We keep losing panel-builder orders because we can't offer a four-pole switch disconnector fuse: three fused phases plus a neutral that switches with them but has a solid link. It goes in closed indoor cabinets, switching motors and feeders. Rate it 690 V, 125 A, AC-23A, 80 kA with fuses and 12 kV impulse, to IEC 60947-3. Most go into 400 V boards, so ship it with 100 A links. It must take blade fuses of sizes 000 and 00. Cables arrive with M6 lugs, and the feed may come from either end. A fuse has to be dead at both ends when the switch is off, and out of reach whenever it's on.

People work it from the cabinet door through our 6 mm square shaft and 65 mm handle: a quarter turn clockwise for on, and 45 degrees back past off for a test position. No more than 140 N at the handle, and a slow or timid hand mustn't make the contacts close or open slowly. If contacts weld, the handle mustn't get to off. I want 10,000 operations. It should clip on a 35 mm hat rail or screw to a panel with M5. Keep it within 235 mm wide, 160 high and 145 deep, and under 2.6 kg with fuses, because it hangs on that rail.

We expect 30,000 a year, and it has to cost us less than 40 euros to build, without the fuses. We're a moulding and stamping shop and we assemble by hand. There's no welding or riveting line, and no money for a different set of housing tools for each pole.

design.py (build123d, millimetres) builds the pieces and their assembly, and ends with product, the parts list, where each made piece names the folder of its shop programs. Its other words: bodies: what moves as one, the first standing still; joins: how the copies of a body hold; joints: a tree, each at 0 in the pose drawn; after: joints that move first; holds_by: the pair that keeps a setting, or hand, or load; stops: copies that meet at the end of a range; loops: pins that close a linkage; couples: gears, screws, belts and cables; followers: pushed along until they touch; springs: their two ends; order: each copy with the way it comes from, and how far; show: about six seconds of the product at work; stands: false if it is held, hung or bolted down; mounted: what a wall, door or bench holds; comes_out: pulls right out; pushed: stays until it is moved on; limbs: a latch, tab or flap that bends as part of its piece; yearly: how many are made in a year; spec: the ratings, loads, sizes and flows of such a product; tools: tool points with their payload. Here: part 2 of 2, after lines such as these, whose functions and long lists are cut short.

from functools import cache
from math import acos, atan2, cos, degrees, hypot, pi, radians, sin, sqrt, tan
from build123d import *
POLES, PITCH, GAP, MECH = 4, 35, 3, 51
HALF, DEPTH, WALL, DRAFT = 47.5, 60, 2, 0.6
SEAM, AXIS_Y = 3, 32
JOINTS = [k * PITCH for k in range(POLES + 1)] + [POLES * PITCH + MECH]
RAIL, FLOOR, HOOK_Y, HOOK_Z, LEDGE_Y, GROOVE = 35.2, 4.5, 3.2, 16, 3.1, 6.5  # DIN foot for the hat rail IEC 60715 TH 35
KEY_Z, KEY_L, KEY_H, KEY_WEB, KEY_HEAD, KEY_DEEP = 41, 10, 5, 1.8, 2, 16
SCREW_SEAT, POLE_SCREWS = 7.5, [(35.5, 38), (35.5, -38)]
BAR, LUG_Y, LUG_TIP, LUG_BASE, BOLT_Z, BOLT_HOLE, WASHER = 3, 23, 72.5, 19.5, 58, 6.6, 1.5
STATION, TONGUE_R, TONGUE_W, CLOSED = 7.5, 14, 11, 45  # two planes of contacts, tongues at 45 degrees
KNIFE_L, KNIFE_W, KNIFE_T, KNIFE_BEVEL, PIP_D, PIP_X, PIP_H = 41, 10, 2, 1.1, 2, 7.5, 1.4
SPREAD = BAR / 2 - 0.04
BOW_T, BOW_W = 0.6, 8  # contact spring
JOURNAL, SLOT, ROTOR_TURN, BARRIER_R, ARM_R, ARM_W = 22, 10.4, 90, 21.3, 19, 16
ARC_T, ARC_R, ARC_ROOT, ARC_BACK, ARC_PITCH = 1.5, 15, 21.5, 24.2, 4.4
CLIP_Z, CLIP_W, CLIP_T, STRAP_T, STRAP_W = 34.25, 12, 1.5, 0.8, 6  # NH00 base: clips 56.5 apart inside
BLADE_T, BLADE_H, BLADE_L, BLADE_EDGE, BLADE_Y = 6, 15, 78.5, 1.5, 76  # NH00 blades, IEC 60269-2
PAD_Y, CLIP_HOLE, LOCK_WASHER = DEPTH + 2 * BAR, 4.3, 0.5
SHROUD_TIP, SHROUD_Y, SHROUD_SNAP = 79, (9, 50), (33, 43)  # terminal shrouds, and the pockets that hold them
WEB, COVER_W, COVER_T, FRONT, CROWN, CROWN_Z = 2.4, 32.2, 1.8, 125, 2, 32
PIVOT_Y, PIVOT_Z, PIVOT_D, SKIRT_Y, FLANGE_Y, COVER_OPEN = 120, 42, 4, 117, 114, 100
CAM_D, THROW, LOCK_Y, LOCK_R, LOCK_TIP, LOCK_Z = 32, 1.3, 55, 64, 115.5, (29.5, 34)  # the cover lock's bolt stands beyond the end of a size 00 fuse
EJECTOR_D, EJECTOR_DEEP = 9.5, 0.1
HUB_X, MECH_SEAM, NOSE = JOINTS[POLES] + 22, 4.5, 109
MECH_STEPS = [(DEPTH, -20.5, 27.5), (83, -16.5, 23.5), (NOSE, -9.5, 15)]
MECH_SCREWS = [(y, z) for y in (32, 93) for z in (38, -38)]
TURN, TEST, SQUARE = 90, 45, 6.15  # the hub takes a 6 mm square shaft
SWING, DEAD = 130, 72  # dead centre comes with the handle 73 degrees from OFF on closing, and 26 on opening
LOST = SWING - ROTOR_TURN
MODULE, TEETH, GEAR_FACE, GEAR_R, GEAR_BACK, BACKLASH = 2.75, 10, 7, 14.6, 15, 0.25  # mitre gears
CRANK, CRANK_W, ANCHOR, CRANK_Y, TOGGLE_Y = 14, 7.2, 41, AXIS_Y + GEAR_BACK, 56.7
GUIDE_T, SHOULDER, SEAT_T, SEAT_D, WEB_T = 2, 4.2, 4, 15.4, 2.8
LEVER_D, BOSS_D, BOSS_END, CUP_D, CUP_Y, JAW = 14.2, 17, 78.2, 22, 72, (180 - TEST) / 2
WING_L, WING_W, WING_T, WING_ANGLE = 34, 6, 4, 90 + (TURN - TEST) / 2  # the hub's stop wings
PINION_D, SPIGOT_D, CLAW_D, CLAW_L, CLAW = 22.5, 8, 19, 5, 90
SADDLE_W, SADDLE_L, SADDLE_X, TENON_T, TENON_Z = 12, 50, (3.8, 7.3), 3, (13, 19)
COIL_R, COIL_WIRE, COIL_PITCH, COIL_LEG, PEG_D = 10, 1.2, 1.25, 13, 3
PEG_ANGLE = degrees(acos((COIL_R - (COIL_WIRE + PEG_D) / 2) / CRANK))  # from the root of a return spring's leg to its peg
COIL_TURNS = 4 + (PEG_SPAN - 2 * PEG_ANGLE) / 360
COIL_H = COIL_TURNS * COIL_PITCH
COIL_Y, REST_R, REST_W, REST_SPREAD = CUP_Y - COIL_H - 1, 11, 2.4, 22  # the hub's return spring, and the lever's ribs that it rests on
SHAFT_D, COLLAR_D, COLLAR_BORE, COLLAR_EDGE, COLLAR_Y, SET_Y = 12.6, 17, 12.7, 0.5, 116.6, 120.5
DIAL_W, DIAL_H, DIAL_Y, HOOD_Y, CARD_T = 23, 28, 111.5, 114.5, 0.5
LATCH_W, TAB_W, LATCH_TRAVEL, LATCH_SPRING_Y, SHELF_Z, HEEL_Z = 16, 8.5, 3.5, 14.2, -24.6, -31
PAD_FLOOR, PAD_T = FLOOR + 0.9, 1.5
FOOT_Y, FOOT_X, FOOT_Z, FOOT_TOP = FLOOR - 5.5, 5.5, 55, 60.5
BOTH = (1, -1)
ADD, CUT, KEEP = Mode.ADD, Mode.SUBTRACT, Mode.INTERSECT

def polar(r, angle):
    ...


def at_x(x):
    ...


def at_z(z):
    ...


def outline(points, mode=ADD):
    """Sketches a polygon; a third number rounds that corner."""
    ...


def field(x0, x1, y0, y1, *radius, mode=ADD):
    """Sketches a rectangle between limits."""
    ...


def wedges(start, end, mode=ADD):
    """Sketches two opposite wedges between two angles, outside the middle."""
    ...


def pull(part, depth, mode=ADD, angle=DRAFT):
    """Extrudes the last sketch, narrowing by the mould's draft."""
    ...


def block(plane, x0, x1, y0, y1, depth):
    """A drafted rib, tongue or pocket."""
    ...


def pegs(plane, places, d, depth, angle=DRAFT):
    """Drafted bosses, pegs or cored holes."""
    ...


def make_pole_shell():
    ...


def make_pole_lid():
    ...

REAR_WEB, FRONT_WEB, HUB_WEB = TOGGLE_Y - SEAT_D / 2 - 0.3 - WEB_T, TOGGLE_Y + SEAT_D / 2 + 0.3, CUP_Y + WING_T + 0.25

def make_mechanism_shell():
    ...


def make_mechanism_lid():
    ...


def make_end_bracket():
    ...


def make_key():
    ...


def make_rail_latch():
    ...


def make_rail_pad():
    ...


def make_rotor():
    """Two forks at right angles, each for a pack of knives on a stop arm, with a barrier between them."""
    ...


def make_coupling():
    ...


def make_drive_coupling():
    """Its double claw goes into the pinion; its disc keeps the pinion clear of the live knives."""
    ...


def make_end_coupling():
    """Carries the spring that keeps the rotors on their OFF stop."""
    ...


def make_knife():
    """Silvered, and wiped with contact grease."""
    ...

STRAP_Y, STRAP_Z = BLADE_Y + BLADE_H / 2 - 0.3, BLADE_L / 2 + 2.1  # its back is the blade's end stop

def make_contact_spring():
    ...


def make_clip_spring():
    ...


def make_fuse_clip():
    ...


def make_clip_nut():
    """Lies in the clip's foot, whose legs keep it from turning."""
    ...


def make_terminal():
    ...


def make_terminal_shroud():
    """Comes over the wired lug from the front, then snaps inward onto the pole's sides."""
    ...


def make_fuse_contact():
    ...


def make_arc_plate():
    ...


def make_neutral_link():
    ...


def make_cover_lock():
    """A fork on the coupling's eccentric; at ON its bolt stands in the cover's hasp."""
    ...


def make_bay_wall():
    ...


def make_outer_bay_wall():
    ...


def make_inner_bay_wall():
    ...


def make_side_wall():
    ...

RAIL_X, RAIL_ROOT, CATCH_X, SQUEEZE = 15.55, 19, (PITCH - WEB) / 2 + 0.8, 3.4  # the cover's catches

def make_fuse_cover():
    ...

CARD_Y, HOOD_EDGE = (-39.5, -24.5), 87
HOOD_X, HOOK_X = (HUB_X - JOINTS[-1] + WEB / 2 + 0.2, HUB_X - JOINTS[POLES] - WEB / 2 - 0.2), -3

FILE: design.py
@cache
def hood_body():
    with BuildPart() as part:
        with BuildSketch(at_z(HOOD_EDGE)):
            field(*HOOD_X, -HALF, HALF, 1.5)
        pull(part, HOOD_Y - HOOD_EDGE)
        fillet(part.faces().sort_by(Axis.Z)[-1].edges(), 1)
        add(block(at_z(HOOD_Y), HOOD_X[0] + 2, HOOD_X[1] + 1, *CARD_Y, -CARD_T - 0.1), mode=CUT)  # channel for the label card
        for y, s in zip(CARD_Y, (1, -1)):
            add(block(at_z(HOOD_Y - 0.6), HOOD_X[0] + 3, HOOD_X[1] - 3, y - s * 1.5, y + s * 1.2, 1.7))
    return part.part


@cache
def hood_windows():
    with BuildPart() as part:
        with BuildSketch(at_z(HOOD_Y + 0.5)):
            for s in BOTH:
                field(HOOK_X - 11, HOOK_X + 11, s * 42.7, s * 44.6)
        pull(part, NOSE - WALL - 0.3 - HOOD_Y - 0.5)
    return part.part


def make_mechanism_hood():
    under, skirt = HOOD_Y - COVER_T, 1.8
    with BuildPart() as part:
        add(hood_body())
        add(block(at_z(HOOD_EDGE), HOOD_X[0] + skirt, HOOD_X[1] - skirt, -HALF - 2, HALF + 2, under - HOOD_EDGE), mode=CUT)
        add(block(at_z(HOOD_EDGE), 0, HOOD_X[1] + 1, -HALF - 2, HALF + 2, 102 - HOOD_EDGE), mode=CUT)
        add(block(at_z(HOOD_EDGE), HOOD_X[0] - 1, HOOD_X[0] + 3, 4, 17.5, 105 - HOOD_EDGE), mode=CUT)  # notch in the long skirt
        add(pegs(at_z(under), [(sum(HOOD_X) / 2 + s * 17, y) for s in BOTH for y in (41, 13, -13)], EJECTOR_D, EJECTOR_DEEP), mode=CUT)  # ejector marks
        add(block(at_z(under + 0.2), -DIAL_W / 2 - 1.7, DIAL_W / 2 + 1.7, -DIAL_H / 2 - 1.7, DIAL_H / 2 + 1.7, NOSE - under - 0.2))
        with BuildSketch(at_z(NOSE)):
            RectangleRounded(DIAL_W + 0.4, DIAL_H + 0.4, 1)
        pull(part, HOOD_Y - NOSE + 0.1, CUT)
        for s in BOTH:  # snap hooks
            with BuildSketch(at_x(HOOK_X)):
                outline([(s * y, z) for y, z in ((41.4, under), (42.9, under), (42.9, NOSE - WALL), (43.45, NOSE - WALL), (43.45, NOSE - WALL - 0.9), (42.6, NOSE - WALL - 2.8), (41.6, NOSE - WALL - 2.8))])
            extrude(amount=7, both=True)
        add(hood_windows(), mode=CUT)
        for y, s in zip(CARD_Y, (1, -1)):
            add(block(at_z(under - 0.1), HOOD_X[0] + 2.9, HOOD_X[1] - 2.9, y, y + s * 1.3, COVER_T + 0.1), mode=CUT)
    return part.part


def make_label_card():
    with BuildPart() as part:
        with BuildSketch():
            RectangleRounded(HOOD_X[1] - HOOD_X[0] - 2.4, CARD_Y[1] - CARD_Y[0] - 0.4, 0.5)
        extrude(amount=CARD_T)
    return part.part


def make_dial():
    with BuildPart() as part:
        with BuildSketch(at_z(NOSE)):
            RectangleRounded(DIAL_W, DIAL_H, 0.8)
            Circle(SHAFT_D / 2 + 0.3, mode=CUT)
            with Locations((-4.7, 10)):
                Circle(2.2, mode=CUT)
        extrude(amount=DIAL_Y - NOSE)
        with BuildSketch(at_z(DIAL_Y)):  # marks for ON and OFF
            field(-10.2, -9, 8, 12.6)
            with Locations((-8, -10.4)):
                Circle(2.3)
                Circle(1.2, mode=CUT)
        extrude(amount=-0.3, mode=CUT)
    return part.part


GROOVES = (0, 180, 270)


def make_pointer():
    with BuildPart() as part:
        with BuildSketch(at_z(COLLAR_Y - 1.8)):
            Circle(9.3)
            outline([polar(9, 225 - 22), (*polar(13, 225), 0.6), polar(9, 225 + 22)])
        extrude(amount=1.7)
        add(pegs(at_z(COLLAR_Y - 1.8), [(0, 0)], 18.6, DIAL_Y + 0.2 - COLLAR_Y + 1.8))
        with BuildSketch(at_z(DIAL_Y)):
            Circle(SHAFT_D / 2 + 0.25)
            with Locations(*[Rot(Z=a) for a in GROOVES]):
                field(5.55, 7, -0.95, 0.95, mode=CUT)
        pull(part, COLLAR_Y - DIAL_Y, CUT)
    return part.part


def make_collar():
    with BuildPart() as part:
        with BuildSketch(at_z(COLLAR_Y)):
            Circle(COLLAR_D / 2)
            Circle(COLLAR_BORE / 2, mode=CUT)
        extrude(amount=FRONT - COLLAR_Y)
        chamfer(part.faces().sort_by(Axis.Z)[-1].outer_wire().edges(), COLLAR_EDGE)
        with Locations(Plane.XZ.offset(-COLLAR_D / 2)), Locations((0, SET_Y)):
            Cylinder(5 / 2, COLLAR_D / 2, mode=CUT)  # M5
    return part.part


# Mechanism; its pins, journals and teeth are greased
HUB_WAIST = FRONT - 20


def set_screw_core():
    return pegs(Plane.XZ.offset(-COLLAR_D / 2), [(0, SET_Y)], 5.3, COLLAR_D / 2 - 2.5)


def make_hub():
    """Takes the handle's square shaft; its dogs leave the lever free to fly ahead, and turn back alone to Test."""
    with BuildPart() as part:
        with BuildSketch(at_z(CUP_Y)):
            RectangleRounded(WING_L, WING_W, 0.5, rotation=WING_ANGLE)
        pull(part, WING_T)
        add(pegs(at_z(CUP_Y), [polar(CRANK, WING_ANGLE)], PEG_D + 0.14, -7.3))
        add(pegs(at_z(CUP_Y), [(0, 0)], CUP_D, BOSS_END + 2.5 - CUP_Y))
        with BuildSketch(at_z(BOSS_END + 2.5)):
            Circle(SHAFT_D / 2 + 0.35)
            with Locations(*[Rot(Z=a) for a in GROOVES]):
                field(5.8, 8, -0.75, 0.75, mode=CUT)
        pull(part, FRONT - BOSS_END - 2.5)
        with BuildSketch(at_z(CUP_Y)):
            Circle(BOSS_D / 2 + 0.05)
            wedges(SWING / 2 + JAW / 2 + 1.2, SWING / 2 + 1.5 * JAW - 1.2, CUT)
            Circle(4.6)
        pull(part, BOSS_END + 0.1 - CUP_Y, CUT)
        add(pegs(at_z(CUP_Y), [polar(s * 8, WING_ANGLE) for s in BOTH], 2.5, BOSS_END - CUP_Y), mode=CUT)
        for z in (BOSS_END, FRONT):
            half = SQUARE / 2 + abs(HUB_WAIST - z) * tan(radians(DRAFT))
            add(block(at_z(z), -half, half, -half, half, HUB_WAIST - z), mode=CUT)
        add(set_screw_core(), mode=CUT)
    return part.part


def mitre_gear(angles):
    """A straight bevel gear about z with teeth at those angles, its apex at the origin."""
    cone, pressure = radians(45), radians(25)
    pitch = MODULE * TEETH / 2 / cos(cone)

    def flank(h):
        slope = acos(min(pitch * cos(pressure) / (pitch + h), 1))
        turn = (pi * MODULE / 2 - BACKLASH / 2) / 2 / pitch + tan(pressure) - pressure - tan(slope) + slope
        return h, max(pitch + h, pitch * cos(pressure)) * turn

    points = [flank(h * MODULE) for h in (-1.25, 0, 0.85)]
    toe, root = 1 - GEAR_FACE / pitch, cone - atan2(1.05 * MODULE, pitch)
    with BuildPart() as tooth:
        for k in (toe, 1.2):
            with BuildSketch(Plane(origin=(k * pitch * sin(cone), 0, k * pitch * cos(cone)), x_dir=(cos(cone), 0, -sin(cone)), z_dir=(sin(cone), 0, cos(cone)))):
                with BuildLine():
                    arcs = [ThreePointArc(*[(k * h, s * k * w) for h, w in points]) for s in BOTH]
                    for end in (0, 1):
                        Line(arcs[0] @ end, arcs[1] @ end)
                make_face()
        loft()
    near = toe * hypot(pitch, 1.05 * MODULE) - 0.1
    with BuildPart() as part:
        with BuildSketch(Plane.XZ):
            outline([(0, near * cos(root)), (near * sin(root), near * cos(root)), (pitch * tan(root), pitch), (0, pitch)])
        revolve(axis=Axis.Z)
        add([tooth.part.rotate(Axis.Z, a) for a in angles])
        add(pegs(at_z(GEAR_BACK), [(0, 0)], 2 * GEAR_R, -GEAR_BACK, 1), mode=KEEP)
    return part.part


CRANK_ANGLE, TOOTH = 90 + DEAD - SWING / 2, 360 / TEETH


def make_spring_lever():
    """Hollow shaft, bevel sector and double crank in one casting, drawn half way from OFF to ON."""
    pins, eye = [polar(s * CRANK, CRANK_ANGLE) for s in BOTH], TOGGLE_Y - GUIDE_T / 2 - 0.2
    with BuildPart() as sector:
        add(mitre_gear([k * TOOTH for k in range(-2, 3)]).moved(Pos(0, 0, AXIS_Y)))
        add(pegs(at_z(CRANK_Y), [(0, 0)], 2 * GEAR_R, 1.7, 1))  # a flange backs the teeth
        add(block(Plane.YZ.offset(GEAR_R + 1), -20, 20, AXIS_Y, eye, -GEAR_R - 1), mode=KEEP)
    with BuildPart() as part:
        add(sector.part)
        add(pegs(at_z(CRANK_Y), [(0, 0)], LEVER_D, GROOVE + 0.2 - CRANK_Y))
        add(pegs(at_z(GROOVE + 0.2), [(0, 0)], 12.1, FLOOR - GROOVE))
        with BuildSketch(at_z(CRANK_Y)):
            SlotCenterToCenter(2 * CRANK, CRANK_W, rotation=CRANK_ANGLE)
        pull(part, eye - CRANK_Y, angle=1)
        with BuildSketch(at_z(CRANK_Y)):
            Circle(BOSS_D / 2 + 0.1)
            Rectangle(14.4, 2 * BOSS_D, rotation=CRANK_ANGLE - 33, mode=KEEP)  # flats clear the springs at OFF
        pull(part, BOSS_END - CRANK_Y)
        # Four ribs follow the return spring's first turn and keep it off the main springs; one runs on inside the coil and centres it
        root = WING_ANGLE + PEG_ANGLE + TEST - SWING / 2
        angles = [CRANK_ANGLE + across - s * REST_SPREAD for across in (-90, 90) for s in BOTH]
        ribs = [(a, REST_R, COIL_Y - COIL_WIRE / 2 + (a - root) % 360 / 360 * COIL_PITCH) for a in angles]
        for a, reach, top in [*ribs, (angles[0], COIL_R - 0.25, CUP_Y - 0.4)]:
            with BuildSketch(at_z(CRANK_Y)), Locations(Rot(Z=a)):
                field(LEVER_D / 2, reach, -REST_W / 2, REST_W / 2)
            pull(part, top - CRANK_Y, angle=1)
        add(pegs(at_z(eye), pins, 5, 6, 1))
        add(pegs(at_z(eye + 6), pins[1:], PEG_D + 0.34, CUP_Y - 0.2 - eye - 6, 1))
        with BuildSketch(at_z(BOSS_END)):
            wedges(JAW / 2, 180 - JAW / 2)
        pull(part, CUP_Y - 0.2 - BOSS_END, CUT, 1)
        for z in (FLOOR, BOSS_END):
            add(pegs(at_z(z), [(0, 0)], 8.9 + 2 * abs(CRANK_Y - z) * tan(radians(0.8)), CRANK_Y - z, 0.8), mode=CUT)
    return part.part


PINION_FLANGE, PINION_END = -MECH_STEPS[0][1] - WALL - 0.15, -MECH_STEPS[0][1] - 0.1
SPIGOT_ROOT = 9.85


def make_pinion():
    """Runs in the side wall and on the saddle's spigot; its two dogs turn through the lost motion before they take the claw along."""
    with BuildPart() as part:
        add(mitre_gear([(k + 0.5) * TOOTH - SWING / 2 for k in range(TEETH)]))
        add(pegs(at_z(PINION_FLANGE), [(0, 0)], 2 * GEAR_R + 0.2, GEAR_BACK - PINION_FLANGE, 1))
        add(pegs(at_z(PINION_FLANGE), [(0, 0)], PINION_D, PINION_END - PINION_FLANGE, 1))
        with BuildSketch(at_z(PINION_END)):
            Circle(CLAW_D / 2 + 0.25)
            wedges(CLAW / 2 + 0.5, 180 - CLAW / 2 - LOST, CUT)
            Circle(SPIGOT_D / 2 + 0.4)
        pull(part, -CLAW_L, CUT, 1)
        add(pegs(at_z(SPIGOT_ROOT), [(0, 0)], SPIGOT_D + 0.2, PINION_END - CLAW_L - SPIGOT_ROOT), mode=CUT)
    return part.part


def make_gear_saddle():
    """Caps the lever's middle bearing, and carries the pinion on a spigot under its teeth."""
    with BuildPart() as part:
        with BuildSketch(at_z(SADDLE_X[1])):
            RectangleRounded(SADDLE_W, SADDLE_L, 1)
        pull(part, SADDLE_X[0] - SADDLE_X[1])
        Cylinder(LEVER_D / 2, SADDLE_W + 1, rotation=(0, 90, 0), mode=CUT)
        for s in BOTH:
            add(block(at_z(SADDLE_X[0]), -TENON_T / 2 - 0.08, TENON_T / 2 + 0.08, s * (TENON_Z[0] - 0.08), s * (TENON_Z[1] + 0.08), SADDLE_X[1] - SADDLE_X[0]), mode=CUT)
        add(pegs(at_z(SADDLE_X[1]), [(0, 0)], 15, SPIGOT_ROOT - SADDLE_X[1], 10))
        add(pegs(at_z(SPIGOT_ROOT), [(0, 0)], SPIGOT_D, GEAR_BACK - SPIGOT_ROOT))
        add(pegs(at_z(GEAR_BACK), [(0, 0)], 2.5, SPIGOT_ROOT - 0.5 - GEAR_BACK), mode=CUT)
    return part.part


GUIDE_HALF = [(4.8, -4.6, 4), (4.8, 0.6, 1), (7, 3, 0.5), (7, SHOULDER), (5.1, SHOULDER), (5.1, SHOULDER + 2, 1), (2.2, SHOULDER + 4.4, 1), (2.2, 30, 1)]
GUIDE = GUIDE_HALF + [(-x, *rest) for x, *rest in GUIDE_HALF[::-1]]
GUIDE_EYE = 5.3


def make_spring_guide():
    with BuildPart() as part:
        with BuildSketch():
            outline(GUIDE)
            Circle(GUIDE_EYE / 2, mode=CUT)
        extrude(amount=GUIDE_T / 2, both=True)
    return part.part


def make_spring_seat():
    """Rocks on two trunnions; the guide's tail slides in its sleeve."""
    with BuildPart() as part:
        for s, angle in ((1, 1), (-1, 25)):
            add(pegs(Plane.XY, [(0, 0)], SEAT_D, s * SEAT_T / 2, angle))
        add(pegs(at_z(SEAT_T / 2), [(0, 0)], 9.7, 15.5, 1))
        Cylinder(1.95, FRONT_WEB + WEB_T - REAR_WEB, rotation=(90, 0, 0))
        add(pegs(at_z(-SEAT_T / 2), [(0, 0)], 5.7, SEAT_T + 15.5, 1), mode=CUT)
    return part.part


def coil_spring(wire, outer, length):
    with BuildPart() as part:
        with BuildSketch():
            Circle(outer / 2)
            Circle(outer / 2 - wire, mode=CUT)
        extrude(amount=length)
    return part.part


TOGGLE = Vector(*polar(CRANK, 90 + DEAD)), Vector(0, ANCHOR)  # upper crank pin and seat at OFF
MAIN_SPRING = dict(wire=2.2, outer=15, active_coils=6.4, free_length=36.3, fitted_length=round((TOGGLE[1] - TOGGLE[0]).length - SHOULDER - SEAT_T / 2, 2))
LATCH_SPRING = dict(wire=0.6, outer=4.5, active_coils=14, free_length=26, fitted_length=round(SHELF_Z + HALF - WALL + 0.8, 2))


def make_main_spring():
    return coil_spring(MAIN_SPRING["wire"], MAIN_SPRING["outer"], MAIN_SPRING["fitted_length"])


def make_latch_spring():
    return coil_spring(LATCH_SPRING["wire"], LATCH_SPRING["outer"], LATCH_SPRING["fitted_length"])


def make_return_spring():
    with BuildPart() as part:
        with BuildLine() as path:
            coil = Helix(COIL_PITCH, COIL_H, COIL_R)
            Line(coil @ 0 - (coil % 0) * COIL_LEG, coil @ 0)
            Line(coil @ 1, coil @ 1 + (coil % 1) * COIL_LEG)
        with BuildSketch(Plane(coil @ 0 - (coil % 0) * COIL_LEG, z_dir=coil % 0)):
            Circle(COIL_WIRE / 2)
        sweep(path=path.wire())
    return part.part


# Bought parts


def make_fuse_link():
    """NH000, IEC 60269-2; the origin lies on the blades' lower edge."""
    with BuildPart() as part:
        with BuildSketch():
            field(-10.5, 10.5, -7, 33, 1.5)
        extrude(amount=24.5, both=True)
        with BuildSketch():
            field(-BLADE_T / 2, BLADE_T / 2, 0, BLADE_H, BLADE_EDGE)
        extrude(amount=BLADE_L / 2, both=True)
        with BuildSketch(at_z(23.5), at_z(-23.5)):  # grip lugs
            field(-3, 3, 32, 36)
            field(-5, 5, 35, 45, 1)
        extrude(amount=1, both=True)
    return part.part


def screw(d, length, head_d, head_h, edge, socket=0):
    with BuildPart() as part:
        with BuildSketch(Plane.XZ):
            outline([(0, -length), (0.38 * d, -length), (d / 2, 0.12 * d - length), (d / 2, 0), (head_d / 2, 0), (head_d / 2, head_h, edge), (0, head_h)])
        revolve(axis=Axis.Z)
        if socket:
            with BuildSketch(at_z(head_h)):
                RegularPolygon(socket / 2, 6, major_radius=False)
            extrude(amount=-0.55 * head_h, mode=CUT)
    return part.part


def hexagon(height, bore=0):
    with BuildPart() as part:
        with BuildSketch(Plane.XZ):
            outline([(bore / 2, 0), (5, 0), (5.8, 0.6), (5.8, height - 0.6), (5, height), (bore / 2, height)])
        revolve(axis=Axis.Z)
        with BuildSketch():
            RegularPolygon(5.01, 6, major_radius=False)
        extrude(amount=height, mode=KEEP)
    return part.part


def make_terminal_bolt():
    with BuildPart() as part:
        add([screw(6, 20, 9, 1, 0.2), hexagon(4)])
    return part.part


def make_terminal_nut():
    return hexagon(5.2, 6)


def make_terminal_washer():
    with BuildPart() as part:
        with BuildSketch(Plane.XZ):
            outline([(3.2, 0), (7, 0), (7, WASHER, 0.6), (3.2, WASHER)])
        revolve(axis=Axis.Z)
    return part.part


def make_foot_screw():
    return screw(5, 16, 8.5, 5, 0.5, 4)


def make_clip_screw():
    return screw(4, 12, 7.6, 2.2, 1.7, 2.5)


def make_clip_washer():
    with BuildPart() as part:
        with BuildSketch():
            Circle(3.5)
            Circle(CLIP_HOLE / 2, mode=CUT)
        extrude(amount=LOCK_WASHER)
    return part.part


def make_housing_screw():
    with BuildPart() as part:
        with BuildSketch(Plane.XZ):
            outline([(0, -19), (0.3, -19), (1.45, -16.7), (1.45, 0), (2.75, 0), (2.75, 2.4, 1), (0, 2.4)])
        revolve(axis=Axis.Z)
    return part.part


def make_set_screw():
    with BuildPart() as part:
        with BuildSketch(Plane.XZ):
            outline([(0, -6), (1.9, -6), (2.5, -5.4), (2.5, 0), (0, 0)])
        revolve(axis=Axis.Z)
        with BuildSketch():
            RegularPolygon(1.25, 6, major_radius=False)
        extrude(amount=-2.2, mode=CUT)
    return part.part


# Places
UP, FLIP = Pos(0, 0, SHROUD_TIP), Rot(Y=180)
TO_FRONT, TO_REAR, TO_RIGHT = Rot(X=-90), Rot(X=90), Rot(Y=90)
FACING = Location(Plane(origin=(0, 0, 0), x_dir=(-1, 0, 0), z_dir=(0, 1, 0)))
AXLE = Pos(0, AXIS_Y, 0)
joints = [UP * Pos(x, 0, 0) for x in JOINTS]
poles = [joint * Pos(PITCH / 2, 0, 0) for joint in joints[:POLES]]
ends = [pole * flip for pole in poles for flip in (Pos(), FLIP)]
packs = [pole * AXLE * Location(at_x(s * STATION)) * Rot(Z=90 - s * CLOSED) for pole in poles for s in BOTH]
chutes = [pole * AXLE * Rot(X=a) * flip for pole in poles for a, flip in ((90, FLIP), (270, FLIP), (0, Pos()), (180, Pos()))]
mech = UP * Pos(HUB_X, 0, 0)
hub = mech * FACING
gear = mech * AXLE * Location(Plane(origin=(0, 0, 0), x_dir=(0, 1, 0), z_dir=(-1, 0, 0)))
STRUT = TOGGLE[1] - TOGGLE[0]
struts = [hub * Rot(Z=a) * Pos(TOGGLE[0]) * Pos(0, 0, TOGGLE_Y) * Rot(Z=-degrees(atan2(STRUT.X, STRUT.Y))) for a in (0, 180)]
coils = [hub * Pos(0, 0, COIL_Y) * Rot(Z=WING_ANGLE + PEG_ANGLE), joints[0] * AXLE * Location(at_x(-COIL_H - 2.2)) * Rot(Z=PEG_ANGLE)]
latch = mech * Pos(MECH_SEAM, 0, 0)
feet = [joints[0] * Pos(-FOOT_X, 0, FOOT_Z), joints[0] * Pos(-FOOT_X, 0, -FOOT_Z), joints[-1] * Pos(FOOT_X, 0, -FOOT_Z)]
screws = [pole * Pos(SEAM + SCREW_SEAT, y, z) for pole in poles for y, z in POLE_SCREWS] + [mech * Pos(MECH_SEAM + SCREW_SEAT, y, z) for y, z in MECH_SCREWS]

if __name__ == "__main__":
    def copies(piece, places):
        return [place * piece for place in places]

    assembly = Compound(children=[
        *copies(make_pole_shell(), poles),  # Pole shell
        *copies(make_pole_lid(), poles),  # Pole lid
        mech * make_mechanism_shell(),  # Mechanism shell-1
        mech * make_mechanism_lid(),  # Mechanism lid-1
        *copies(make_housing_screw(), [place * TO_RIGHT for place in screws]),  # Housing screw
        *copies(make_end_bracket(), [joints[0] * FLIP, joints[-1]]),  # End bracket
        *copies(make_key(), [joint * Pos(0, 0, s * KEY_Z) for joint in joints[:-1] for s in BOTH] + [joints[-1] * Pos(0, 0, s * KEY_Z) * FLIP for s in BOTH]),  # Key
        *copies(make_foot_screw(), [foot * Pos(0, FOOT_Y + 16, 0) * TO_FRONT for foot in feet]),  # Foot screw
        latch * make_rail_latch(),  # Rail latch-1
        latch * Pos(0, LATCH_SPRING_Y, SHELF_Z - LATCH_SPRING["fitted_length"]) * make_latch_spring(),  # Latch spring-1
        latch * Pos(0, PAD_FLOOR, 12.7) * TO_REAR * make_rail_pad(),  # Rail pad-1
        *copies(make_terminal(), ends),  # Terminal
        *copies(make_terminal_bolt(), [end * Pos(0, LUG_Y - WASHER, BOLT_Z) * TO_REAR for end in ends]),  # Terminal bolt
        *copies(make_terminal_washer(), [end * Pos(0, y, BOLT_Z) * way for end in ends for y, way in ((LUG_Y, TO_REAR), (LUG_Y + BAR, TO_FRONT))]),  # Terminal washer
        *copies(make_terminal_nut(), [end * Pos(0, LUG_Y + BAR + WASHER, BOLT_Z) * TO_FRONT for end in ends]),  # Terminal nut
        *copies(make_terminal_shroud(), ends),  # Terminal shroud
        *copies(make_fuse_contact(), ends),  # Fuse contact
        *copies(make_fuse_clip(), [end * Pos(0, PAD_Y, CLIP_Z) for end in ends]),  # Fuse clip
        *copies(make_clip_screw(), [end * Pos(0, PAD_Y - BAR - LOCK_WASHER, CLIP_Z) * TO_REAR for end in ends]),  # Clip screw
        *copies(make_clip_washer(), [end * Pos(0, PAD_Y - BAR, CLIP_Z) * TO_REAR for end in ends]),  # Clip washer
        *copies(make_clip_nut(), [end * Pos(0, PAD_Y + CLIP_T, CLIP_Z) * TO_FRONT for end in ends]),  # Clip nut
        *copies(make_clip_spring(), [end * Pos(0, STRAP_Y, STRAP_Z) * TO_FRONT for end in ends]),  # Clip spring
        poles[0] * Pos(0, BLADE_Y + BLADE_H / 2, 0) * make_neutral_link(),  # Neutral link-1
        *copies(make_fuse_link(), [pole * Pos(0, BLADE_Y, 0) for pole in poles[1:]]),  # Fuse link
        *copies(make_rotor(), [pole * AXLE for pole in poles]),  # Rotor
        *copies(make_knife(), [pack * flip * Pos(0, 0, -SPREAD - KNIFE_T) for pack in packs for flip in (Pos(), FLIP)]),  # Knife
        *copies(make_contact_spring(), [pack * Pos(0, -KNIFE_W / 2 - 5 * BOW_T, 0) * TO_RIGHT for pack in packs]),  # Contact spring
        *copies(make_arc_plate(), [chute * Pos(0, 0, s * ARC_PITCH / 2) for chute in chutes for s in BOTH]),  # Arc plate
        joints[0] * AXLE * make_end_coupling(),  # End coupling-1
        *copies(make_coupling(), [joint * AXLE for joint in joints[1:POLES]]),  # Coupling
        joints[POLES] * AXLE * make_drive_coupling(),  # Drive coupling-1
        *copies(make_cover_lock(), [joint * Pos(0, LOCK_Y, 0) for joint in joints[1:-1]]),  # Cover lock
        joints[0] * make_outer_bay_wall(),  # Outer bay wall-1
        *copies(make_bay_wall(), joints[1:POLES]),  # Bay wall
        joints[POLES] * make_inner_bay_wall(),  # Inner bay wall-1
        joints[-1] * make_side_wall(),  # Side wall-1
        *copies(make_fuse_cover(), [pole * FACING for pole in poles]),  # Fuse cover
        gear * make_pinion(),  # Pinion-1
        gear * make_gear_saddle(),  # Gear saddle-1
        hub * Rot(Z=SWING / 2) * make_spring_lever(),  # Spring lever-1
        *copies(make_spring_guide(), struts),  # Spring guide
        *copies(make_main_spring(), [strut * Pos(0, SHOULDER, 0) * TO_FRONT for strut in struts]),  # Main spring
        *copies(make_spring_seat(), [strut * Pos(0, STRUT.length, 0) * TO_REAR for strut in struts]),  # Spring seat
        *copies(make_return_spring(), coils),  # Return spring
        hub * make_hub(),  # Hub-1
        hub * make_mechanism_hood(),  # Mechanism hood-1
        hub * Pos(sum(HOOD_X) / 2 + 1, sum(CARD_Y) / 2, HOOD_Y - CARD_T - 0.1) * make_label_card(),  # Label card-1
        hub * make_dial(),  # Dial-1
        hub * make_pointer(),  # Pointer-1
        hub * make_collar(),  # Collar-1
        hub * Pos(0, COLLAR_D / 2 + 0.8, SET_Y) * TO_FRONT * make_set_screw(),  # Set screw-1
    ])


def spot(place, x=0, y=0, z=0):
    return [round(v, 3) for v in (place * Pos(x, y, z)).position]


def way(place, x, y, z):
    return [round(b - a, 4) for a, b in zip(spot(place), spot(place, x, y, z))]


def named(piece, first, count=1):
    return [f"{piece}-{first + k}" for k in range(count)]


def put(names, direction=None, travel=40):
    return {"put": names, "from": direction, "travel": travel} if direction else {"put": names}


def made(material, finish, *names, **more):
    return {name: {"folder": name.lower().replace(" ", "_"), "material": material, "finish": finish, **more} for name in names}


def hinge(name, on, at, axis, limits, **more):
    return {"name": name, "type": "hinge", "on": on, "moves": name, "at": at, "axis": axis, "range": limits, **more}


def squeezed(cover, angle=SQUEEZE):
    return {f"catch {cover}{tag}": angle for tag in "ab"}


RIGHT, LEFT, FORE, AFT, ABOVE, BELOW = [1, 0, 0], [-1, 0, 0], [0, 1, 0], [0, -1, 0], [0, 0, 1], [0, 0, -1]
WALLS = ["Outer bay wall-1", *named("Bay wall", 1, POLES - 1), "Inner bay wall-1", "Side wall-1"]
COUPLINGS = [*named("Coupling", 1, POLES - 1), "Drive coupling-1"]
LINKS = ["Neutral link-1", *named("Fuse link", 1, POLES - 1)]
NEIGHBOURS = list(zip(["End bracket-1", *named("Pole lid", 1, POLES), "Mechanism lid-1"], [*named("Pole shell", 1, POLES), "Mechanism shell-1", "End bracket-2"]))
BARBED = [*named("Pole shell", 1, POLES), "Mechanism shell-1", "Mechanism lid-1"]


def pole_steps(k):
    top, bottom = 2 * k + 1, 2 * k + 2
    steps = [{"group": f"clip {n}", "steps": [put([f"Fuse contact-{n}"]), put([f"Fuse clip-{n}"], FORE, 20), put([f"Clip nut-{n}"], [0, 0, out], 15), put([f"Clip washer-{n}"], AFT, 15),
                                              put([f"Clip screw-{n}"], AFT, 15), put([f"Clip spring-{n}"], [0, 0, out], 15)]} for n, out in ((top, 1), (bottom, -1))]
    steps += [put([f"Pole shell-{k + 1}"]), put([f"Terminal-{bottom}", *named("Arc plate", 8 * k + 1, 4)], RIGHT), put([f"@clip {top}"], RIGHT)]
    rotor = [put([f"Rotor-{k + 1}"])]
    for n, side in ((top, RIGHT), (bottom, LEFT)):
        rotor += [{"group": f"knives {n}", "steps": [put([f"Knife-{2 * n - 1}"]), put([f"Knife-{2 * n}"], RIGHT, 10), put([f"Contact spring-{n}"], way(packs[n - 1], 0, -1, 0), 15)]},
                  put([f"@knives {n}"], side, 20)]
    steps += [{"group": f"rotor {k + 1}", "steps": rotor}, put([f"@rotor {k + 1}"], RIGHT),
              put([f"Terminal-{top}", *named("Arc plate", 8 * k + 5, 4)], RIGHT), put([f"@clip {bottom}"], RIGHT),
              put([f"Pole lid-{k + 1}"], RIGHT), put(named("Housing screw", top, 2), RIGHT, 25)]
    for n in (top, bottom):
        steps += [put([f"Terminal washer-{2 * n - 1}"], AFT, 25), put([f"Terminal bolt-{n}"], AFT, 25), put([f"Terminal washer-{2 * n}"], FORE, 20), put([f"Terminal nut-{n}"], FORE, 20)]
    return [{"group": f"pole {k + 1}", "steps": steps}, put([f"@pole {k + 1}"], RIGHT), put([COUPLINGS[k]], RIGHT, 15), put([f"Cover lock-{k + 1}"], RIGHT, 15)]


drive_steps = [put(["Spring lever-1"])]
for n, strut in enumerate(struts, 1):
    drive_steps += [put([f"Spring guide-{n}"], FORE), put([f"Main spring-{n}"], way(strut, 0, 1, 0)), put([f"Spring seat-{n}"], way(strut, 0, 1, 0))]
drive_steps += [put(["Return spring-1"], FORE, 25), put(["Hub-1"], FORE, 20)]
mechanism_steps = [put(["Mechanism shell-1"]), put(["Pinion-1"], RIGHT), put(["Gear saddle-1"], RIGHT), {"group": "drive", "steps": drive_steps}, put(["@drive"], RIGHT),
                   {"group": "latch", "steps": [put(["Rail latch-1"]), put(["Latch spring-1"], BELOW, 15)]}, put(["@latch"], RIGHT, 20), put(["Rail pad-1"], RIGHT, 20),
                   put(["Mechanism lid-1"], RIGHT), put(named("Housing screw", 2 * POLES + 1, 4), RIGHT)]
bay_steps = [put([WALLS[0]])]
for k, pole in enumerate(poles, 1):  # each wall goes on with its cover ajar, and swings its roof's slot over the hasp
    bay_steps += [put([f"Fuse cover-{k}"], RIGHT, 25), put([WALLS[k]], RIGHT, 25) | {"turn": {"at": spot(pole, 0, PIVOT_Y, -PIVOT_Z), "axis": RIGHT, "angle": 20}}]
COIL_TIPS = (COIL_R, -COIL_LEG, 0), Vector(COIL_R, COIL_LEG, COIL_H).rotate(Axis.Z, 360 * COIL_TURNS)

product = {
    "name": "Four-pole switch-disconnector-fuse, 690 V 125 A",
    "yearly": 30000,
    "pieces": {
        **made("BMC", "#747a7b plastic", "Pole shell", "Pole lid"),
        **made("PA6-GF30 V0", "#747a7b plastic", "Rotor"),
        **made("PA6-GF30 V0", "#737573 plastic", "Mechanism shell", "Mechanism lid", "Key"),
        **made("PA6-GF30 V0", "#62655f plastic", "End bracket"),
        **made("PA6-GF30 V0", "#606567 plastic", "Bay wall", "Outer bay wall", "Inner bay wall", "Side wall"),
        **made("PA6-GF30 V0", "black plastic", "Hub", "Dial", "Coupling", "Drive coupling", "End coupling", "Cover lock", "Gear saddle"),
        **made("PC V0", "clear", "Fuse cover", "Mechanism hood", "Terminal shroud"),
        **made("PA6", "#c8202a plastic", "Pointer"),
        **made("acetal (POM)", "black plastic", "Rail latch"),
        **made("rubber EPDM", "black rubber", "Rail pad"),
        **made("card", "#efe9d2 plastic", "Label card"),
        **made("copper ETP", "brass", "Terminal"),
        **made("copper ETP", "silver", "Fuse contact", "Knife", "Fuse clip", "Neutral link"),
        **made("stainless spring steel 301", "stainless steel", "Contact spring", "Clip spring", flexible=True),
        **made("spring steel VDSiCr", "steel", "Main spring"),  # silicon-chromium wire, shot-peened
        **made("spring steel", "steel", "Latch spring"),
        **made("spring steel", "steel", "Return spring", flexible=True),
        **made("steel DC01", "zinc steel", "Arc plate", "Spring guide"),
        **made("mild steel S235", "zinc steel", "Clip nut"),
        **made("free-cutting steel 11SMnPb30", "zinc steel", "Collar"),
        **made("zinc", "black paint", "Spring lever"),
        **made("zinc", "zinc", "Pinion", "Spring seat"),
        "Fuse link": {"bought": "fuse link NH000 gG 100 A 500 V 120 kA 7.5 W", "finish": "#e9e2c8 plastic", "material": "steatite", "grams": 125},
        "Terminal bolt": {"bought": "ISO4017 M6x20"},
        "Terminal nut": {"bought": "ISO4032 M6"},
        "Terminal washer": {"bought": "conical spring washer DIN 6796 M6, 14 x 1.5", "finish": "zinc steel", "material": "spring steel"},
        "Foot screw": {"bought": "ISO4762 M5x16", "finish": "zinc steel"},
        "Clip screw": {"bought": "ISO7380 M4x12", "finish": "zinc steel"},
        "Clip washer": {"bought": "ribbed conical lock washer M4, 7 x 0.5", "finish": "zinc steel", "material": "spring steel"},
        "Housing screw": {"bought": "TAPPING 2.9x19"},
        "Set screw": {"bought": "ISO4026 M5x6", "finish": "zinc steel"},
    },
    "bodies": {
        "frame": ["Pole shell-1"],
        "switch": ["Spring lever-1"],
        "test": ["Hub-1", "Pointer-1", "Collar-1", "Set screw-1"],
        "pinion": ["Pinion-1"],
        "rotors": [*named("Rotor", 1, POLES), "End coupling-1", *COUPLINGS, *named("Knife", 1, 4 * POLES), *named("Contact spring", 1, 2 * POLES)],  # each dog has 0.1 of play, and the knives float
        **{f"guide {n}": [f"Spring guide-{n}", f"Main spring-{n}"] for n in (1, 2)},  # the spring only sits on the guide's shoulder
        **{f"seat {n}": [f"Spring seat-{n}"] for n in (1, 2)},
        **{f"lock {k + 1}": [f"Cover lock-{k + 1}"] for k in range(POLES)},
        **{f"cover {k + 1}": [f"Fuse cover-{k + 1}"] for k in range(POLES)},
        **{f"link {k + 1}": [LINKS[k]] for k in range(POLES)},
        "rail latch": ["Rail latch-1"],
    },
    "joins": [
        # Keys and wall feet are wedged in both modules, and barbed in one of them
        *[[key, part, "snap" if part == BARBED[j] else "press"] for j, pair in enumerate(NEIGHBOURS) for key in (*named("Key", 2 * j + 1, 2), WALLS[j]) for part in pair],
        *[[f"Clip spring-{n + 1}", f"Fuse clip-{n + 1}", "clamp"] for n in range(2 * POLES)],
        ["Mechanism hood-1", "Mechanism shell-1", "snap"], ["Mechanism hood-1", "Mechanism lid-1", "snap"],
        ["Rail pad-1", "Mechanism shell-1", "glue"],  # self-adhesive
        *[[f"Terminal shroud-{n + 1}", f"{half}-{n // 2 + 1}", "snap"] for n in range(2 * POLES) for half in ("Pole shell", "Pole lid")],
    ],

    "joints": [
        hinge("switch", "frame", spot(hub, z=AXIS_Y), AFT, [0, SWING], after={"test": TURN - SWING}),
        hinge("test", "switch", spot(hub, z=BOSS_END), AFT, [-TEST, 0]),
        hinge("pinion", "frame", spot(gear, z=GEAR_BACK), LEFT, [0, SWING]),
        hinge("rotors", "frame", spot(poles[-1] * AXLE), LEFT, [0, ROTOR_TURN]),
        *[hinge(f"guide {n}", "switch", spot(strut), AFT, [-172, 0]) for n, strut in enumerate(struts, 1)],
        *[{"name": f"seat {n}", "type": "slide", "on": f"guide {n}", "moves": f"seat {n}", "at": spot(strut, y=STRUT.length), "axis": way(strut, 0, 1, 0), "range": [-12.1, 0]}
          for n, strut in enumerate(struts, 1)],
        *[hinge(f"lock {k + 1}", "frame", spot(joints[k + 1], y=LOCK_Y), RIGHT, [-0.3, 5]) for k in range(POLES)],
        # A cover opens only in OFF: in ON its lock holds it within 1 degree
        *[hinge(f"cover {k + 1}", "frame", spot(poles[k], 0, PIVOT_Y, -PIVOT_Z), LEFT, [0, COVER_OPEN], holds_by=[f"catch {k + 1}a", WALLS[k]],
                after=squeezed(k + 1)) for k in range(POLES)],
        *[{"name": f"link {k + 1}", "type": "slide", "on": "frame", "moves": f"link {k + 1}", "at": spot(poles[k], y=BLADE_Y), "axis": FORE, "range": [0, 60], "comes_out": True,
           "holds_by": [f"Fuse clip-{2 * k + 1}", LINKS[k]], "after": {**squeezed(k + 1), f"cover {k + 1}": COVER_OPEN}} for k in range(POLES)],
        {"name": "rail latch", "type": "slide", "on": "frame", "moves": "rail latch", "at": spot(latch, 0, GROOVE, SHELF_Z), "axis": BELOW, "range": [0, LATCH_TRAVEL]},
    ],
    "limbs": [{"name": f"catch {k + 1}{tag}", "of": f"Fuse cover-{k + 1}", "box": [[s * RAIL_X - 1.8, -RAIL_ROOT, SKIRT_Y - 1], [s * RAIL_X + 1.8, 2.7, FRONT + 3]],
               "at": spot(poles[k] * FACING, s * RAIL_X, -RAIL_ROOT, PIVOT_Y), "axis": [0, s, 0], "range": [0, SQUEEZE]} for k in range(POLES) for tag, s in zip("ab", BOTH)],
    "stops": [{"joint": "switch", "at": at, "between": ["Spring lever-1", "Mechanism lid-1"]} for at in (0, SWING)]
    + [{"joint": "test", "at": at, "between": ["Hub-1", other]} for at, other in ((-TEST, "Mechanism lid-1"), (0, "Spring lever-1"))]
    + [{"joint": f"cover {k + 1}", "at": COVER_OPEN, "between": [f"Fuse cover-{k + 1}", WALLS[k]]} for k in range(POLES)]
    + [{"joint": "rail latch", "at": at, "between": ["Rail latch-1", "Mechanism shell-1"]} for at in (0, LATCH_TRAVEL)],
    "loops": [{"between": [f"seat {n}", "frame"], "at": spot(strut, y=STRUT.length), "axis": AFT} for n, strut in enumerate(struts, 1)],
    "couples": [{"follows": "pinion", "drive": "switch", "ratio": 1, "between": ["Pinion-1", "Spring lever-1"]}],
    "followers": [{"joint": "rotors", "between": ["Drive coupling-1", "Pinion-1"], "pushed": True}]
    + [{"joint": f"lock {k + 1}", "between": [f"Cover lock-{k + 1}", COUPLINGS[k]], "pushed": True} for k in range(POLES)],
    "springs": [
        *[{"copy": f"Main spring-{n}", "from": [f"guide {n}", spot(strut, y=SHOULDER)], "to": [f"seat {n}", spot(strut, y=STRUT.length - SEAT_T / 2)]} for n, strut in enumerate(struts, 1)],
        {"copy": "Return spring-1", "from": ["test", spot(coils[0], *COIL_TIPS[0])], "to": ["switch", spot(coils[0], *COIL_TIPS[1])]},
        {"copy": "Return spring-2", "from": ["frame", spot(coils[1], *COIL_TIPS[0])], "to": ["rotors", spot(coils[1], *COIL_TIPS[1])]},
        {"copy": "Latch spring-1", "from": ["frame", spot(latch, 0, LATCH_SPRING_Y, SHELF_Z - LATCH_SPRING["fitted_length"])], "to": ["rail latch", spot(latch, 0, LATCH_SPRING_Y, SHELF_Z)]},
    ],
    "order": [
        put(["End bracket-1"]), put(["Return spring-2"], RIGHT, 15), put(["End coupling-1"], RIGHT, 15),
        *[step for k in range(POLES) for step in pole_steps(k)],
        {"group": "mechanism", "steps": mechanism_steps}, put(["@mechanism"], RIGHT), put(["End bracket-2"], RIGHT, 20),
        put(named("Key", 1, 2 * len(JOINTS)), AFT, 35), put(LINKS, FORE),
        {"group": "bays", "steps": bay_steps}, put(["@bays"], FORE, 90), put([WALLS[-1]], FORE, 80),
        {"group": "hood", "steps": [put(["Mechanism hood-1"]), put(["Label card-1"], LEFT, 50)]}, put(["@hood"], FORE, 45),
        put(["Dial-1"], FORE, 20), put(["Pointer-1"], FORE, 20), put(["Collar-1"], FORE, 15), put(["Set screw-1"], ABOVE, 10), put(named("Foot screw", 1, len(feet)), FORE, 20),
        *[put([f"Terminal shroud-{n + 1}"], (ABOVE, BELOW)[n % 2], 30) for n in range(2 * POLES)],
    ],
    "show": [{"move": {"switch": DEAD}, "seconds": 0.9}, {"move": {"switch": SWING, "test": TURN - SWING}, "seconds": 0.2}, {"move": {"switch": SWING}, "seconds": 0.5},
             {"move": {"test": -TEST}, "seconds": 0.1}, {"move": {"switch": DEAD}, "seconds": 0.7}, {"move": {"switch": 0, "test": 0}, "seconds": 0.2},
             {"move": {"test": -TEST}, "seconds": 0.5}, {"move": {"test": 0}, "seconds": 0.3},
             {"move": {**squeezed(4), "rail latch": LATCH_TRAVEL}, "seconds": 0.2}, {"move": {"cover 4": COVER_OPEN}, "seconds": 0.7}, {"move": {"link 4": 60}, "seconds": 0.7},
             {"move": {"link 4": 0}, "seconds": 0.6}, {"move": {"cover 4": 0}, "seconds": 0.6}, {"move": {**squeezed(4, 0), "rail latch": 0}, "seconds": 0.2}],
    "stands": False,
    "mounted": [*named("End bracket", 1, 2), *named("Foot screw", 1, len(feet))],  # or clipped to the rail; the screws stand loose in the feet until there is a panel
    "spec": {"volts": 690, "amps": 125, "hz": 50, "ka": 80, "bil_kv": 12, "watts_lost": 43, "grams": 2400, "size": [212, 128, 158],
             "loads": [{"joint": "switch", "newton_metres": 7}],  # from a handle and shaft that are sold apart
             "mates": [["Mechanism shell-1", "DIN foot", spot(latch, y=FLOOR), FORE], ["Terminal bolt-1", "stud M6"], ["Fuse link-1", "NH00 fuse"],
                       ["Fuse clip-3", "NH00 base", spot(poles[1], y=BLADE_Y + BLADE_H / 2), ABOVE]],
             "swap": {"pull": FORE, "grip": "Fuse link-1", "release": "cover 2", "live": False, "tools": True},
             "work": [{"drive": "switch", "by": "hand", "out": "rotors", "travel": ROTOR_TURN}]},
}
